We sell spares for workshop dust collectors and also supply the firms that build them. We need a band clamp that holds the mouth of a filter or waste bag on a 500 mm drum.

1. Volume is 50,000 a year. Factory cost should not exceed €1.50 each.
2. The drum is 500 mm outside and may be up to 1 mm under size. It has a rolled bead 3 mm high at its edge. The flat land behind the bead is 30 mm wide, and the clamp must stay within it.
3. Bags range from 0.2 mm plastic film to 5 mm felt. One clamp must suit them all and press the hem right round, with no open gap.
4. Air pressure in the bag reaches 3 kPa. The hem must not leak or slide off.
5. Felt settles by up to 0.3 mm in use. Nobody will retighten the clamp between bag changes.
6. One person closes or opens it with bare hands in under 10 seconds, with no more than 60 N. It must not shake open.
7. It has no loose parts that can be lost in sawdust.
8. When closed, it stands no more than 25 mm off the bag, so that sleeves and hoses don't catch.
9. It works indoors, in fine wood dust, and is closed about 500 times in ten years.
10. It has no sharp edges where hands or the bag touch it.
11. It weighs no more than 250 g and packs within 250 mm across, for parcel post.

# The design

**What the bag asks of the band**

With film on a small drum, the clamp closes on 499 + 2 × 0.2 = 499.4 mm. With 5 mm felt it closes on 510 mm. The difference in circumference is π × 10.6 = 33 mm.

A band 16 mm wide, pulled with 120 N round a 250 mm radius, presses the hem with 120 / (250 × 16) = 0.03 MPa. That is 30 kPa, ten times the air pressure, so I take 120 N as the least pull when newly closed.

The air also pushes the bag off endways, with up to 3 kPa × π × 0.25² = 590 N. At 120 N the band's radial force is 2π × 120 = 750 N. With friction of about 0.3, that holds at most some 225 N, so the bead has to carry the rest.

**A lever rather than a screw**

A worm-drive clamp needs a screwdriver. A wing nut needs none, but 33 mm of adjustment on a 1 mm thread is 33 turns. A wing about 30 mm across also sweeps 30 mm of height, and only 25 is allowed. An over-centre lever closes in one stroke, lies flat and holds itself shut.

**Why the latch has to stretch**

Felt that settles by 0.3 mm frees 2π × 0.3 = 1.9 mm of band. At 200 N a steel band of this length has stretched only about 0.24 mm, so a rigid latch would go slack. I therefore put two coils in the link between lever and band. At about 24 N/mm together, settling costs 45 N. Even from 120 N, 75 N remains, which still presses with 19 kPa near the latch.

**Six notches for 33 mm**

One soft spring could cover the whole range only at 170 N / 33 mm, or about 5 N/mm. In the same wire and coil that takes some 65 turns a side, 124 mm long. The lever's stroke would not reach either, since its wire holes lie 14.2 mm from the pivot and move the link by 28.5 mm at most.

So a toothed rack sets the size and the coils only bridge the steps. A pull of 120 to 290 N is a window of 170 N, or 7.1 mm at 24 N/mm. The notches are 7 mm apart, so at that rate no size falls between two of them. Six notches cover 498 to 511 mm. They lean 15 degrees away from the gap, so the pull draws the crossbar to their roots.

**Closing the gap under the latch**

If the band ended at the front of the lever's base, up to 64 mm of hem would lie open below the spring. A separate bridging strip means another piece and more rivets. Instead, the band itself runs on 112 mm past the pivot and slips under the rack end. A 0.5 mm step lowers this lap, and a short bend of 35 mm radius turns its tip toward the bag.

The band is 1,607 mm long. On the thinnest bag its ends lap by 37 mm, and on 5 mm felt by 3.5 mm. With only 100 mm past the pivot, 8.5 mm of hem would lie open on that felt.

**Thin strip that can be wound up**

The band is 16 × 0.4 mm galvanised strip with round edges. At 290 N it carries 290 / 6.4 = 45 MPa, and 61 MPa beside a 4.2 mm hole. It weighs 80 g. Strip of 0.8 mm would take the clamp to about 260 g.

The thin strip also winds into three turns for the parcel. The tightest bends, of 50 mm radius, take some set, which the pull round the drum removes.

**A spring loop inside 30 mm**

One piece of 1.9 mm wire forms the crossbar, both coils and the hooks, so there is nothing to lose. Beside the lever, the legs clear the pivot rivet and are 26.6 mm wide overall. Coils of 11.1 mm centred on those legs would make it 35.8 mm, so I swing them inward, where they sit about 3 mm apart. In front of the coils the legs stand slightly wider, at 28.1 mm.

Pull peaks at about 310 N as the lever passes centre. The coils then carry about 700 MPa in torsion on average, Wahl factor included. I allow 900 MPa for wire of 2,000 MPa strength, since 500 closings count as static duty. Wire of 1.7 mm in the same coil would carry 950 MPa.

**Lever and base**

The lever is a 2 mm channel, 20 mm wide, that straddles the base's ears with 0.3 mm of play a side. Its tail ends 70 mm from the pivot. About 45 degrees before centre, 220 N acts on an arm of 9 mm. That is 2 N m, or 33 N at a thumb 60 mm out. I allow 53 N for friction and an oblique push.

Shut, the tail rests on the tip of the base's tongue. The line of pull lies 4 mm on the drum's side of the pivot and holds the lever down. The upturned tip leaves about 10 mm for a finger.

The pull acts 9.5 mm above the middle of the base's plate: 310 × 9.5 / 10 mm³ gives 295 MPa. I estimate 320 MPa at the gussets beside the ears. That calls for S355, whose 355 MPa leaves under a tenth to spare on an estimate, so the base is to be proved at 310 N. The rack is lightly loaded and can be DC01.

**Making 50,000 a year at the price**

- **Band:** one pass through a strip former punches, curves, steps and crops it. A further station rounds the corners of both ends to 1.5 mm and coins the cut edges smooth, at some cost in tooling. The strip arrives galvanised and needs no finishing. Stainless would need none either, but it costs more, and the limit is €1.50.
- **Rack, base and lever:** progressive dies in one 2 mm thickness, then tumbling and zinc plating. The folds have inside radii of 1.6 mm, and the notches are wider than the sheet is thick.
- **Spring loop:** a CNC wire former makes it in one run. It is stress relieved, blackened and oiled, because plating could embrittle it.
- **Pivot and large rivets:** cold headed from C10C. The small rack rivet is bought, in the stock size 2.5 × 4 mm.

**Order of assembly**

All pieces are finished first. The rack is riveted to one end of the band, then the base near the other. The flared rivet tails draw the band into countersinks and end flush on the bag's side. The lever goes over the ears, and the pivot rivet is pushed through and rolled over. Last, the loop's legs are sprung apart and its hooks threaded into the lever. The clamp is then wound up for packing.

**Check against the brief**

1. Cost: not costed, so it isn't shown that €1.50 is kept. Tools and pieces have to be priced at 50,000 a year. Strip from the coil, one sheet thickness and riveted joints serve it.
2. Land: met only with the band centred, at 28.1 mm. At 3 kPa the air's 590 N overcomes the 225 N of friction and drives the band against the bead, so the target is missed: the loop overhangs the bead by 6 mm and may rub on it. The loop has to straddle the 20 mm lever and can't shrink to the band's 16 mm, so I ask the buyer whether this overhang is acceptable.
3. Bags: by calculation every size finds a notch, but with only 0.1 mm of stretch to spare, so this is to be tested. Coils stiffer than 170 / 7 = 24.3 N/mm would leave sizes out. That is only 1% above 24 N/mm, and springs normally vary by more, so the notches must move closer together. As drawn, no gap stays open: at 510 mm the ends lap by 1,607 − π × 510.4 = 3.5 mm. Along the strip's edges the two rounded corners take up to 3 mm of that and leave 0.5 mm. The band's length tolerance could use that up, so the free end must be made longer. How well the free end presses the hem is to be tested, as under 4.
4. Leaking and sliding: to be tested. The contact pressure is ample where the band is pulled. Under the loop, the free end carries no pull and presses on the hem mainly by its bow. The hold endways relies on the bead.
5. Settling: to be tested. By calculation 75 N is left at the latch. Friction of 0.3 may cut that to 29 N on the far side of the drum, which still presses with 7 kPa.
6. Hands: no tools needed. The 53 N, the 10 seconds and the hold against shaking are to be tested.
7. Loose parts: met, none.
8. Height: met. The pivot lies 10.9 mm off the bag and the shut lever rises 8.5 mm above it, so about 20 mm of the 25.
9. Life and dust: to be tested. The end turns of the coils are pulled off their axis and carry an estimated 895 of the 900 MPa allowed. Shut, the coils also press on the base's edges and may wear there. The spring has only oil against rust.
10. Edges: met by the design. Cropped square, the band's ends would turn sharp corners to hand and bag, so these are rounded to 1.5 mm and the cut edges are coined. The strip's long edges are round and the stampings are tumbled. The model shows the rounded corners, but neither the coining nor the tumbling, so the first pieces are to be checked for burrs.
11. Mass and packing: met, at about 180 of 250 g, with the band wound to about 195 mm across, which leaves 55 of the 250 mm for the latch folded against it.

Nothing stops a user from choosing too tight a notch. One notch beyond the top of the window adds 7 × 24 = 168 N. The resulting 458 N would stretch the coils for good and bend the base. A printed slip, still to be drawn up, should say to start at the notch nearest the lever, which is the loosest, and take the first at which the lever snaps shut firmly. Whether hands can tell 120 N from a slacker pull is to be tested. A slip can't prevent the damage, so the latch still needs a stop that limits the coils' stretch, and a base that withstands the pull against that stop.

Please don't release the clamp for production until it is costed, the changes named above are made, the open tests are passed and you have decided about the loop over the bead.

design.py (build123d, millimetres) builds the pieces and their assembly, and ends with product, the parts list, where each made piece names the folder of its shop programs. Its other words: bodies: what moves as one, the first standing still; joins: how the copies of a body hold; joints: a tree, each at 0 in the pose drawn; after: joints that move first; flexible: thin and springy; stops: copies that meet at the end of a range; order: each copy with the way it comes from, and how far; show: about six seconds of the product at work; set: formed after fitting; slack: loose by nature, but captive; yearly: how many are made in a year; spec: the ratings, loads, sizes and flows of such a product.

FILE: design.py
from math import asin, atan2, degrees, hypot, radians, tan

from build123d import *


DRUM_D = 500

# Stampings
SHEET = 2
BEND_R, CORNER = 0.8, 0.5  # times the thickness
FOLD = 1 + BEND_R
RUN_OUT_R, GUSSET_H, GUSSET_L = 6, 3.2, 7.5  # the folds of base and rack run out into the plate, which keeps its full width

# Base: lengths from the pivot, along the drum
BASE_W, BASE_FRONT, BASE_RIVET, TONGUE = 15, 44, 36, 42
EARS_W, EAR_R, PIVOT_H = 15.4, 6, 10.5

# Band: galvanised round-edge strip, its ends' corners rounded, but little, as they lap by only 3.5 on thick felt; stations are distances from the free end
BAND_W, BAND_T, BAND_CORNER = 16, 0.4, 1.5
BASE_STATION = 112
HOOP_R, SEAT_R = (DRUM_D + BAND_T) / 2, DRUM_D / 2 + BAND_T
LAP = [(57, HOOP_R, 0), (13, 35, 0)]  # length, mean radius, lean; bowed, so that its tip hugs the bag and slips under the rack
JOGGLE = [(1, 2, 180), (1, 2, 0)]  # a step beside the base's rivet sets the lap 0.5 lower than the end that rides over it
FREE_END = [*LAP, *JOGGLE, (45, HOOP_R, 0)]
PACKING_COIL = [  # the hoop is wound into these three turns only for packing; the drum takes out the set that the tighter bends leave
    (64, 60, -2), (98, 90, 2), (108, 124, 2), (83, 59, 4), (83, 91, -10), (58, 163, 0),
    (38, 50, 9), (51, 108, -2), (61, 65, 1), (75, 79, 1), (84, 68, 2), (208, 72, 11),
    (56, 61, 11), (107, 79, 7), (47, 50, 2), (104, 104, -9), (98, 50, -4), (20, 51, 0),
]
BAND_CURVES = [*FREE_END, *PACKING_COIL, (47, HOOP_R, 0)]
BAND_L = sum(length for length, _, _ in BAND_CURVES)

# Lever: from the pivot, x along the web
SIDE_PLAY = 0.3
LEVER_W = EARS_W + 2 * (SIDE_PLAY + SHEET)
WEB_Y, WEB_START, WEB_END = 10, 4, 37.5
LEVER_BACK = WEB_Y + SHEET
NOSE_R, WALL_END, WALL_END_R, WALL_ROOT = 6, (35.5, 6), 2, WEB_Y - SHEET
EYE, EYE_D = (13.5, 4.5), 2.5
TAIL_W, TAIL_START, TAIL_R, TAIL_ANGLE, TAIL_TIP = 14, 39, 26, 50, 7.5

# Rack: from its square end; the six notches suit 498 to 511 mm over the bag, with no size left out; the band's ends lap up to 511
RACK_W, RACK_H, RACK_L, RACK_WALL, RACK_FOLD, TAB_W = 18, 13.5, 53, 44, 45.5, 16
RACK_OVERHANG, RACK_SMALL, RACK_LARGE = 4, 9.5, 42.5
NOTCHES, NOTCH_FIRST, NOTCH_PITCH, NOTCH_H = 6, 5.5, 7, 9.5
NOTCH_W, NOTCH_LEAN, TOOTH_R, LIP_H = 2.2, 15, 3, 10
RACK_STATION = BAND_L + RACK_OVERHANG

# Spring loop: 24 N/mm; stretched 7.1 to 14.3 mm when shut, which is more than a notch, it pulls with 120 to 290 N
WIRE, WIRE_BEND, COIL_BEND = 1.9, 3.4, 3.8
COIL_R, COIL_PITCH, COIL_TURNS = 4.6, 1.92, 13  # whose turns touch
COIL_SHORT, COIL_TUCK = 45, 10  # degrees off the last turn, and by which a coil is swung in between the legs
HOOK_L, HOOK_ANGLE, HOOK_NECK = 3.5, 50, 0.2
COIL_LEAD, FRONT_LEG = 4, 27
BOW_R, REAR_BOW, FRONT_BOW = 80, 14, 20  # the legs are bowed to follow the drum
LEG_GAP = 1.4  # the legs pass over the pivot rivet's ends
LEG_Z = LEVER_W / 2 + LEG_GAP + WIRE / 2
HALF_LOOP = [  # straight, twist, bend angle, radius, pitch: from a hook's tip to the crossbar
    (HOOK_L, 0, HOOK_ANGLE, WIRE_BEND, 0),
    (HOOK_NECK, 0, 90, WIRE_BEND, 0),
    (0, 90, REAR_BOW, BOW_R, 0),
    (0, 180 + COIL_TUCK, 90, COIL_BEND, 0),
    (0, 90, 360 * COIL_TURNS - COIL_SHORT, COIL_R, COIL_PITCH),
    (0, 90, 90, COIL_BEND, 0),
    (COIL_LEAD, COIL_SHORT - COIL_TUCK, FRONT_BOW, BOW_R, 0),
    (FRONT_LEG, -90, 90, WIRE_BEND, 0),
]

# Semi-tubular rivets: shank, head diameter, head height; the small one is the stock size 2.5 x 4
LARGE_RIVET, SMALL_RIVET, PIVOT_RIVET = (4, 8, 1.2), (2.5, 4.5, 0.8), (2.4, 5, 0.9)
LARGE_HOLE, SMALL_HOLE, PIVOT_TAIL_HOLE = 4.2, 2.6, 2.5
PIVOT_D, PIVOT_HOLE = 3, 3.2  # its shoulder spaces the lever's walls, and its tail is rolled to a fixed height
RIVET_BORE, RIVET_SINK, RIVET_ROLL, RIVET_RISE, RIVET_FILLET = 0.7, 0.25, 1.5, 0.18, 0.05  # times the shank's diameter
DIMPLE_H, DIMPLE_ANGLE = 0.45, 120  # the flared tails draw the band into countersinks and lie flush on the bag's side
DIMPLE_FLARE = DIMPLE_H * tan(radians(DIMPLE_ANGLE / 2))
GRIP, PIVOT_GRIP = SHEET + BAND_T, LEVER_W
LARGE_STATIONS = [BASE_STATION - BASE_RIVET, RACK_STATION - RACK_LARGE, BASE_STATION]  # the last, between the ears
SMALL_STATION = RACK_STATION - RACK_SMALL
BAND_HOLES = [*[(station, LARGE_HOLE) for station in LARGE_STATIONS], (SMALL_STATION, SMALL_HOLE)]
BASE_HOLES, RACK_HOLES = [(BASE_RIVET, LARGE_HOLE), (0, LARGE_HOLE)], [(RACK_LARGE, LARGE_HOLE), (RACK_SMALL, SMALL_HOLE)]

LATCH_Z = 18.7
BASE_ANGLE, LEVER_ANGLE, LOOP_ANGLE = 11, -37, 41
LEVER_SHUT, LEVER_CENTRE, LEVER_OPEN = -161.3, -140, 15  # shut, it lies on the tongue, with the pull 4 mm past centre
LOOP_SHUT, LOOP_CENTRE, LOOP_REACH, LOOP_CLEAR = 136, 115, -19, -30  # the swing of the loop on the lever


def bend(angle, radius, pitch=0):
    """From the start of a bend in wire or strip to its end: x along it, y toward the bend's centre."""
    return Pos(0, radius, pitch * angle / 360) * Rot(0, 0, angle) * Pos(0, -radius, 0)


def on_band(station):
    """The band's middle at that distance from its free end: x along it, y toward the bag, z across."""
    at = Location()
    for length, radius, lean in BAND_CURVES:
        run = min(station, length)
        at, station = at * Rot(lean, 0, 0) * bend(degrees(run / radius), radius) * Rot(-lean, 0, 0), station - run
    return at


def on_drum(x):
    """The underside of base or rack, x along the band, y toward the drum."""
    return bend(degrees(x / HOOP_R), SEAT_R)


def dimple(hole):
    """The cone round a rivet hole, sunk into a face at y = 0."""
    return Pos(0, DIMPLE_H / 2, 0) * Rot(90, 0, 90) * Solid.make_cone(hole / 2 + 1.5 * DIMPLE_FLARE, hole / 2 - DIMPLE_FLARE / 2, 2 * DIMPLE_H)


def rivet_hole(hole):
    return Pos(0, SHEET, 0) * Rot(90, 0, 0) * Solid.make_cylinder(hole / 2, 3 * SHEET)


def make_band(dimpled=True):
    with BuildPart() as band:
        station = 0
        for length, radius, lean in BAND_CURVES:
            with BuildSketch(on_band(station) * Plane.YZ.location):
                SlotOverall(BAND_W, BAND_T, rotation=90)
            revolve(axis=Axis(on_band(station) * Rot(lean, 0, 0) * Pos(0, radius, 0)), revolution_arc=degrees(length / radius))
            station += length
        for end, side in ((0, 1), (BAND_L, -1)):
            with BuildSketch(on_band(end) * Plane.XZ.location):
                Rectangle(2 * BAND_CORNER, BAND_W + 1)
                with Locations((side * BAND_W, 0)):  # a hair larger than the strip, so that the arcs cross its edges cleanly
                    RectangleRounded(2 * BAND_W + 0.1, BAND_W + 0.1, BAND_CORNER, mode=Mode.SUBTRACT)
            extrude(amount=BAND_T, both=True, mode=Mode.SUBTRACT)
        for station, hole in BAND_HOLES:
            if dimpled:
                add(on_band(station) * Pos(0, -BAND_T / 2, 0) * dimple(hole))
                add(on_band(station) * Pos(0, BAND_T / 2, 0) * dimple(hole), mode=Mode.SUBTRACT)
            add(on_band(station) * rivet_hole(hole), mode=Mode.SUBTRACT)
    return band.part


def trough(width, start, end, inset=0):
    """What fills a channel that is curved to the drum, out to its back or, inset, to its inside. Beyond start and end the walls open."""
    reach, run_out = 2 * RACK_L + inset, RUN_OUT_R + inset
    with BuildPart() as form:
        with BuildSketch(Plane.XZ):
            Rectangle(1.2 * reach, 2 * width + inset)
            with Locations(*[((start + end) / 2, side * 1.5 * width) for side in (1, -1)]):
                RectangleRounded(end - start + 2 * run_out, 2 * (width + inset), run_out, mode=Mode.SUBTRACT)
        extrude(amount=2 * PIVOT_H, both=True)
        with Locations((0, SEAT_R)):
            Cylinder(SEAT_R + inset, reach, mode=Mode.SUBTRACT)
        floor = form.faces().filter_by(GeomType.CYLINDER).sort_by(SortBy.AREA)[-1]
        fillet(floor.edges().filter_by(lambda e: 0.1 < abs(e.center().Z) < width - 0.1), FOLD * SHEET - inset)
    return form.part


def pressing(width, start, end, wall, plan, holes):
    """Base or rack: a channel from start to end, trimmed to its side view and its plan, with countersunk holes."""
    with BuildPart() as piece:
        add(trough(width, start, end))
        add(trough(width, start, end, SHEET), mode=Mode.SUBTRACT)
        extrude(wall, amount=width, both=True, mode=Mode.INTERSECT)
        extrude(Plane.XZ * plan, amount=2 * width, both=True, mode=Mode.INTERSECT)
        for x, hole in holes:
            add([on_drum(x) * rivet_hole(hole), on_drum(x) * dimple(hole)], mode=Mode.SUBTRACT)
    return piece.part


def side_points(points, place=on_drum):
    """Points given along the band and above it, in the side view."""
    return [(place(x) * Pos(0, -height)).position for x, height in points]


def base_wall():
    """Side view of the base: an ear, and the gussets in which its fold runs out."""
    foot, toe = (EAR_R, -GUSSET_H), (EAR_R + GUSSET_L, -SHEET)
    with BuildSketch() as wall:
        with BuildLine():
            ear = CenterArc((0, -PIVOT_H), EAR_R, -90, 90)
            Polyline(ear @ 1, foot, toe, (2 * TONGUE, -SHEET), (2 * TONGUE, PIVOT_H), (0, PIVOT_H))
            mirror(about=Plane.YZ)
        make_face()
        fillet(wall.vertices().filter_by(lambda v: abs(v.Y + GUSSET_H) < 0.01), CORNER * SHEET)
    return wall.sketch


def base_plan():
    with BuildSketch() as plan:
        with Locations(((BASE_FRONT - TONGUE) / 2, 0)):
            RectangleRounded(BASE_FRONT + TONGUE, BASE_W, end_radius(BASE_W))
        Rectangle(2 * EAR_R + SHEET, EARS_W + SHEET)
    return plan.sketch


def make_base():
    with BuildPart() as base:
        add(pressing(EARS_W, -EAR_R, EAR_R, base_wall(), base_plan(), BASE_HOLES))
        with Locations((0, -PIVOT_H)):
            Hole(PIVOT_HOLE / 2)
    return base.part


def rack_wall(place=on_drum):
    """Side view of the rack: the teeth lean away from the gap, so the pull seats the crossbar."""
    roots = [NOTCH_FIRST + i * NOTCH_PITCH for i in range(NOTCHES)]
    mouths = [x + (RACK_H - NOTCH_H) * tan(radians(NOTCH_LEAN)) for x in roots]
    outline = [(0, -SHEET), *[(x, RACK_H) for x in (0, *mouths)], (roots[-1], LIP_H), (RACK_WALL, LIP_H),
               (RACK_WALL, GUSSET_H), (RACK_L + GUSSET_L, SHEET), (RACK_L + GUSSET_L, -SHEET)]
    backs = [(0, RACK_H), *[(x + NOTCH_W / 2, RACK_H) for x in mouths[:-1]]]
    tips = [*[(x - NOTCH_W / 2, RACK_H) for x in mouths], (roots[-1] + NOTCH_W / 2, LIP_H), (RACK_WALL, LIP_H), (RACK_WALL, GUSSET_H)]
    with BuildSketch() as wall:
        Polygon(*side_points(outline, place), align=None)
        with Locations(*[place(x) * Location((0, -NOTCH_H), NOTCH_LEAN) * Pos(0, -RACK_H / 2) for x in roots]):
            SlotCenterToCenter(RACK_H, NOTCH_W, rotation=90, mode=Mode.SUBTRACT)
        for corners, radius in ((backs, TOOTH_R), (tips, CORNER * SHEET)):
            fillet([wall.vertices().sort_by_distance(corner)[0] for corner in side_points(corners, place)], radius)
    return wall.sketch


def rack_plan():
    with BuildSketch() as plan:
        with Locations((RACK_L - TAB_W, 0)):
            RectangleRounded(2 * TAB_W, TAB_W, end_radius(TAB_W))
        Rectangle(2 * (RACK_WALL + SHEET), RACK_W + SHEET)
    return plan.sketch


def make_rack():
    return pressing(RACK_W, -SHEET, RACK_FOLD, rack_wall(), rack_plan(), RACK_HOLES)


def channel(width, height, t):
    """Section of a folded channel that stands on its back."""
    with BuildSketch() as section:
        Rectangle(width, height, align=(Align.CENTER, Align.MIN))
        fillet(section.vertices().group_by(Axis.Y)[0], FOLD * t)
        with Locations((0, t)):
            Rectangle(width - 2 * t, height, align=(Align.CENTER, Align.MIN), mode=Mode.SUBTRACT)
        fillet(section.vertices().group_by(Axis.Y)[1], BEND_R * t)
    return section.sketch


def across(x, y):
    """The plane of a channel's section at x, with its back at y and its walls toward -y."""
    return Plane((x, y, 0), x_dir=(0, 0, 1), z_dir=(1, 0, 0))


def end_radius(width):
    return width / 2 - 0.25


def curved_arm(back, width, t, root, start, radius, angle, tip):
    """A strip along +x from root: straight to start, curved toward +y, then a straight, round-ended tip."""
    with BuildPart() as arm:
        with BuildLine():
            Line((root, back), (start, back))
            arc = JernArc((start, back), (1, 0), radius, angle)
            PolarLine(arc @ 1, tip, angle)
        with BuildSketch(across(root, back)):
            Rectangle(width, t, align=(Align.CENTER, Align.MIN))
        sweep()
        end = arm.faces().sort_by(Axis.X)[-1]
        fillet(end.edges().sort_by(SortBy.LENGTH)[:2], end_radius(width))
    return arm.part


def lever_wall():
    """Side view of the lever's channel."""
    with BuildSketch() as wall:
        with BuildLine():
            edge = degrees(atan2(WALL_END[1], WALL_END[0]) + asin(NOSE_R / hypot(*WALL_END)))
            nose = CenterArc((0, 0), NOSE_R, 90, 180 + edge)
            Polyline(nose @ 1, WALL_END, (WEB_END, WALL_ROOT), (WEB_END, LEVER_BACK), (WEB_START, LEVER_BACK), (WEB_START, NOSE_R), nose @ 0)
        make_face()
        for corner, radius in ((WALL_END, WALL_END_R), ((WEB_END, WALL_ROOT), WALL_END_R), ((WEB_START, NOSE_R), CORNER * SHEET)):
            fillet(wall.vertices().sort_by_distance((*corner, 0))[0], radius)
    return wall.sketch


def make_lever():
    with BuildPart() as lever:
        with BuildSketch(across(-NOSE_R, LEVER_BACK)):
            add(channel(LEVER_W, LEVER_BACK + NOSE_R, SHEET))
        extrude(amount=NOSE_R + WEB_END)
        extrude(lever_wall(), amount=LEVER_W, both=True, mode=Mode.INTERSECT)
        Hole(PIVOT_TAIL_HOLE / 2)
        Cylinder(PIVOT_HOLE / 2, LEVER_W, align=(Align.CENTER, Align.CENTER, Align.MAX), mode=Mode.SUBTRACT)
        with Locations(EYE):
            Hole(EYE_D / 2)
        # thumb tail: the web runs on from a plain shoulder
        add(curved_arm(LEVER_BACK, TAIL_W, SHEET, WEB_END, TAIL_START, TAIL_R, TAIL_ANGLE, TAIL_TIP))
    return lever.part


def hook_tip():
    """Where the wire starts, inside the lever's upper wall."""
    eye = Rot(0, 0, -REAR_BOW) * Plane((0, 0, LEG_Z - WIRE_BEND - HOOK_NECK), x_dir=(0, 0, 1), z_dir=(0, 1, 0)).location
    return eye * bend(-HOOK_ANGLE, WIRE_BEND) * Pos(-HOOK_L, 0, 0)


def half_loop_path():
    """The wire's centre line, edge by edge, from the upper hook's tip to the middle of the crossbar."""
    at, path = hook_tip(), []
    for straight, twist, angle, radius, pitch in HALF_LOOP:
        start = at * Pos(straight, 0, 0) * Rot(twist, 0, 0)
        if straight:
            path.append(Line(at.position, start.position))
        at = start * bend(angle, radius, pitch)
        if pitch:
            step = angle / COIL_TURNS
            turn = Pos(0, radius, 0) * Rot(0, 0, -90) * Helix(pitch, pitch * step / 360, radius)
            path += [start * bend(i * step, radius, pitch) * turn for i in range(COIL_TURNS)]
        elif angle:
            path.append(ThreePointArc(start.position, (start * bend(angle / 2, radius)).position, at.position))
    return [*path, Line(at.position, (at.position.X, at.position.Y, 0))]


def make_spring_loop():
    half = half_loop_path()
    path = Wire([*half, *[edge.mirror(Plane.XY) for edge in reversed(half)]])
    with BuildPart() as loop:
        with BuildSketch(hook_tip() * Rot(180, 90, 0)):
            Circle(WIRE / 2)
        sweep(path=path, is_frenet=True)
    return loop.part


def set_rivet(d, head_d, head_h, grip, hole=None):
    """A semi-tubular rivet as set: the head stands on z = 0; the tail is flared flush in the dimple of its hole, or else rolled over."""
    bore, roll, rise = RIVET_BORE * d / 2, RIVET_ROLL * d / 2, RIVET_RISE * d
    if hole:
        tail = [(d / 2, DIMPLE_H - grip), (hole / 2, DIMPLE_H - grip), (hole / 2 + DIMPLE_FLARE, -grip), (bore, -grip)]
    else:
        tail = [(d / 2, -grip), (roll, -grip), (roll, -grip - rise), (bore, -grip - rise)]
    with BuildPart() as rivet:
        with BuildSketch(Plane.XZ) as half:
            with BuildLine():
                TangentArc((0, head_h), (head_d / 2, head_h / 3), tangent=(1, 0))
                Polyline((head_d / 2, head_h / 3), (head_d / 2, 0), (d / 2, 0), *tail,
                         (bore, RIVET_SINK * d - grip), (0, 1.6 * RIVET_SINK * d - grip), (0, head_h))
            make_face()
            if not hole:
                fillet(half.vertices().group_by(Axis.Y)[0], 0.8 * rise)
            fillet(half.vertices().sort_by_distance((d / 2, 0, 0))[0], RIVET_FILLET * d)
        revolve(axis=Axis.Z)
    return rivet.part


def make_pivot_rivet():
    with BuildPart() as rivet:
        add(set_rivet(*PIVOT_RIVET, PIVOT_GRIP))  # its head, under the lever
        Cylinder(PIVOT_D / 2, PIVOT_GRIP - SHEET, align=(Align.CENTER, Align.CENTER, Align.MAX))
        fillet(rivet.edges().filter_by(GeomType.CIRCLE).filter_by_position(Axis.Z, -0.1, 0.1).sort_by(SortBy.RADIUS)[0], RIVET_FILLET * PIVOT_D)
    return rivet.part


def make_large_rivet():
    return set_rivet(*LARGE_RIVET, GRIP, LARGE_HOLE)


def make_small_rivet():
    return set_rivet(*SMALL_RIVET, GRIP, SMALL_HOLE)


PIVOT = Pos(0, 0, LATCH_Z)
SEAT = Pos(0, -BAND_T / 2, 0) * Rot(0, 180, 0)  # of base and rack on the band
BASE_AT = PIVOT * Rot(0, 0, BASE_ANGLE) * Pos(0, PIVOT_H, 0)
BAND_AT = BASE_AT * (on_band(BASE_STATION) * SEAT).inverse()
RACK_AT = BAND_AT * on_band(BAND_L) * SEAT * on_drum(-RACK_OVERHANG)
LEVER_AT = PIVOT * Rot(0, 0, LEVER_ANGLE)
LOOP_AT = LEVER_AT * Pos(*EYE) * Rot(0, 0, LOOP_ANGLE - LEVER_ANGLE)
HEAD_SEAT = SEAT * Pos(0, -SHEET, 0) * Rot(90, 0, 0)

if __name__ == "__main__":
    large_rivet = make_large_rivet()
    assembly = Compound(children=[
        BAND_AT * make_band(),  # Band-1
        BASE_AT * make_base(),  # Base-1
        RACK_AT * make_rack(),  # Rack-1
        LEVER_AT * make_lever(),  # Lever-1
        LOOP_AT * make_spring_loop(),  # Spring loop-1
        PIVOT * Pos(0, 0, -LEVER_W / 2) * Rot(180, 0, 0) * make_pivot_rivet(),  # Pivot rivet-1
        *[BAND_AT * on_band(s) * HEAD_SEAT * large_rivet for s in LARGE_STATIONS],  # Large rivet
        BAND_AT * on_band(SMALL_STATION) * HEAD_SEAT * make_small_rivet(),  # Small rivet-1
    ])


def outward(station):
    return list(-Plane(BAND_AT * on_band(station)).y_dir)


product = {
    "name": "Dust collector bag band clamp",
    "yearly": 50000,
    "pieces": {
        "Band": {"folder": "band", "material": "galvanised steel DX51D", "finish": "zinc steel", "flexible": True, "set": True},
        "Base": {"folder": "base", "material": "structural steel S355", "finish": "zinc steel"},
        "Rack": {"folder": "rack", "material": "steel DC01", "finish": "zinc steel"},
        "Lever": {"folder": "lever", "material": "structural steel S355", "finish": "zinc steel"},
        "Spring loop": {"folder": "spring_loop", "material": "spring steel", "finish": "blackened steel", "flexible": True},
        "Pivot rivet": {"folder": "pivot_rivet", "material": "cold-heading steel C10C", "finish": "zinc steel", "set": True},
        "Large rivet": {"folder": "large_rivet", "material": "cold-heading steel C10C", "finish": "zinc steel", "set": True},
        "Small rivet": {"bought": "semi-tubular rivet 2.5 x 4, oval head, steel, grips 2.5", "material": "zinc steel", "finish": "zinc steel", "grams": 0.18, "set": True},
    },
    "bodies": {"band": ["Band-1", "Base-1", "Rack-1"], "lever": ["Lever-1", "Pivot rivet-1"], "loop": ["Spring loop-1"]},
    "joins": [
        *[[rivet, other, "stake"] for rivet in ("Large rivet-1", "Large rivet-3") for other in ("Base-1", "Band-1")],
        *[[rivet, other, "stake"] for rivet in ("Large rivet-2", "Small rivet-1") for other in ("Rack-1", "Band-1")],
        ["Pivot rivet-1", "Lever-1", "stake"],
    ],
    "joints": [  # both swing freely off the drum; on it, the stretched coils hold the lever shut and the crossbar in its notches
        {"name": "lever", "type": "hinge", "on": "band", "moves": "lever", "at": list(PIVOT.position), "axis": [0, 0, 1], "range": [LEVER_SHUT, LEVER_OPEN], "after": {"loop": LOOP_CLEAR}},
        {"name": "loop", "type": "hinge", "on": "lever", "moves": "loop", "at": list(LOOP_AT.position), "axis": [0, 0, 1], "slack": True},
    ],
    "stops": [{"joint": "lever", "at": end, "between": ["Lever-1", "Base-1"]} for end in (LEVER_SHUT, LEVER_OPEN)],
    "order": [
        {"put": ["Band-1"]},
        {"put": ["Rack-1"], "from": outward(BAND_L), "travel": 5},
        {"put": ["Large rivet-2"], "from": outward(LARGE_STATIONS[1]), "travel": 10},
        {"put": ["Small rivet-1"], "from": outward(SMALL_STATION), "travel": 15},
        {"put": ["Base-1"], "from": outward(BASE_STATION), "travel": 20},
        {"put": ["Large rivet-1"], "from": outward(LARGE_STATIONS[0]), "travel": 20},
        {"put": ["Large rivet-3"], "from": outward(BASE_STATION), "travel": 20},
        {"put": ["Lever-1"], "from": outward(BASE_STATION), "travel": 30},
        {"put": ["Pivot rivet-1"], "from": [0, 0, -1], "travel": 25},
        {"put": ["Spring loop-1"], "from": [1, 0, 0], "travel": 60},  # its legs are sprung apart and tilted, and each hook is threaded into its eye
    ],
    "show": [
        {"move": {"loop": LOOP_REACH}, "seconds": 0.7},
        {"move": {"lever": LEVER_CENTRE, "loop": LOOP_CENTRE}, "seconds": 2.2},
        {"move": {"lever": LEVER_SHUT, "loop": LOOP_SHUT}, "seconds": 0.3},
        {"move": {"lever": LEVER_SHUT}, "seconds": 0.8},
        {"move": {"lever": LEVER_CENTRE, "loop": LOOP_CENTRE}, "seconds": 0.8},
        {"move": {"lever": 0, "loop": 0}, "seconds": 1.2},
    ],
    "spec": {
        "grams": 180,
        "mates": [["Band-1", "dust collector drum 500"]],  # a trade size with no standard, which the band fits once uncoiled
        "loads": [{"joint": "lever", "newtons": 53}],  # on the thumb tail, against the coils; the band's 290 N act only round a drum
    },
}
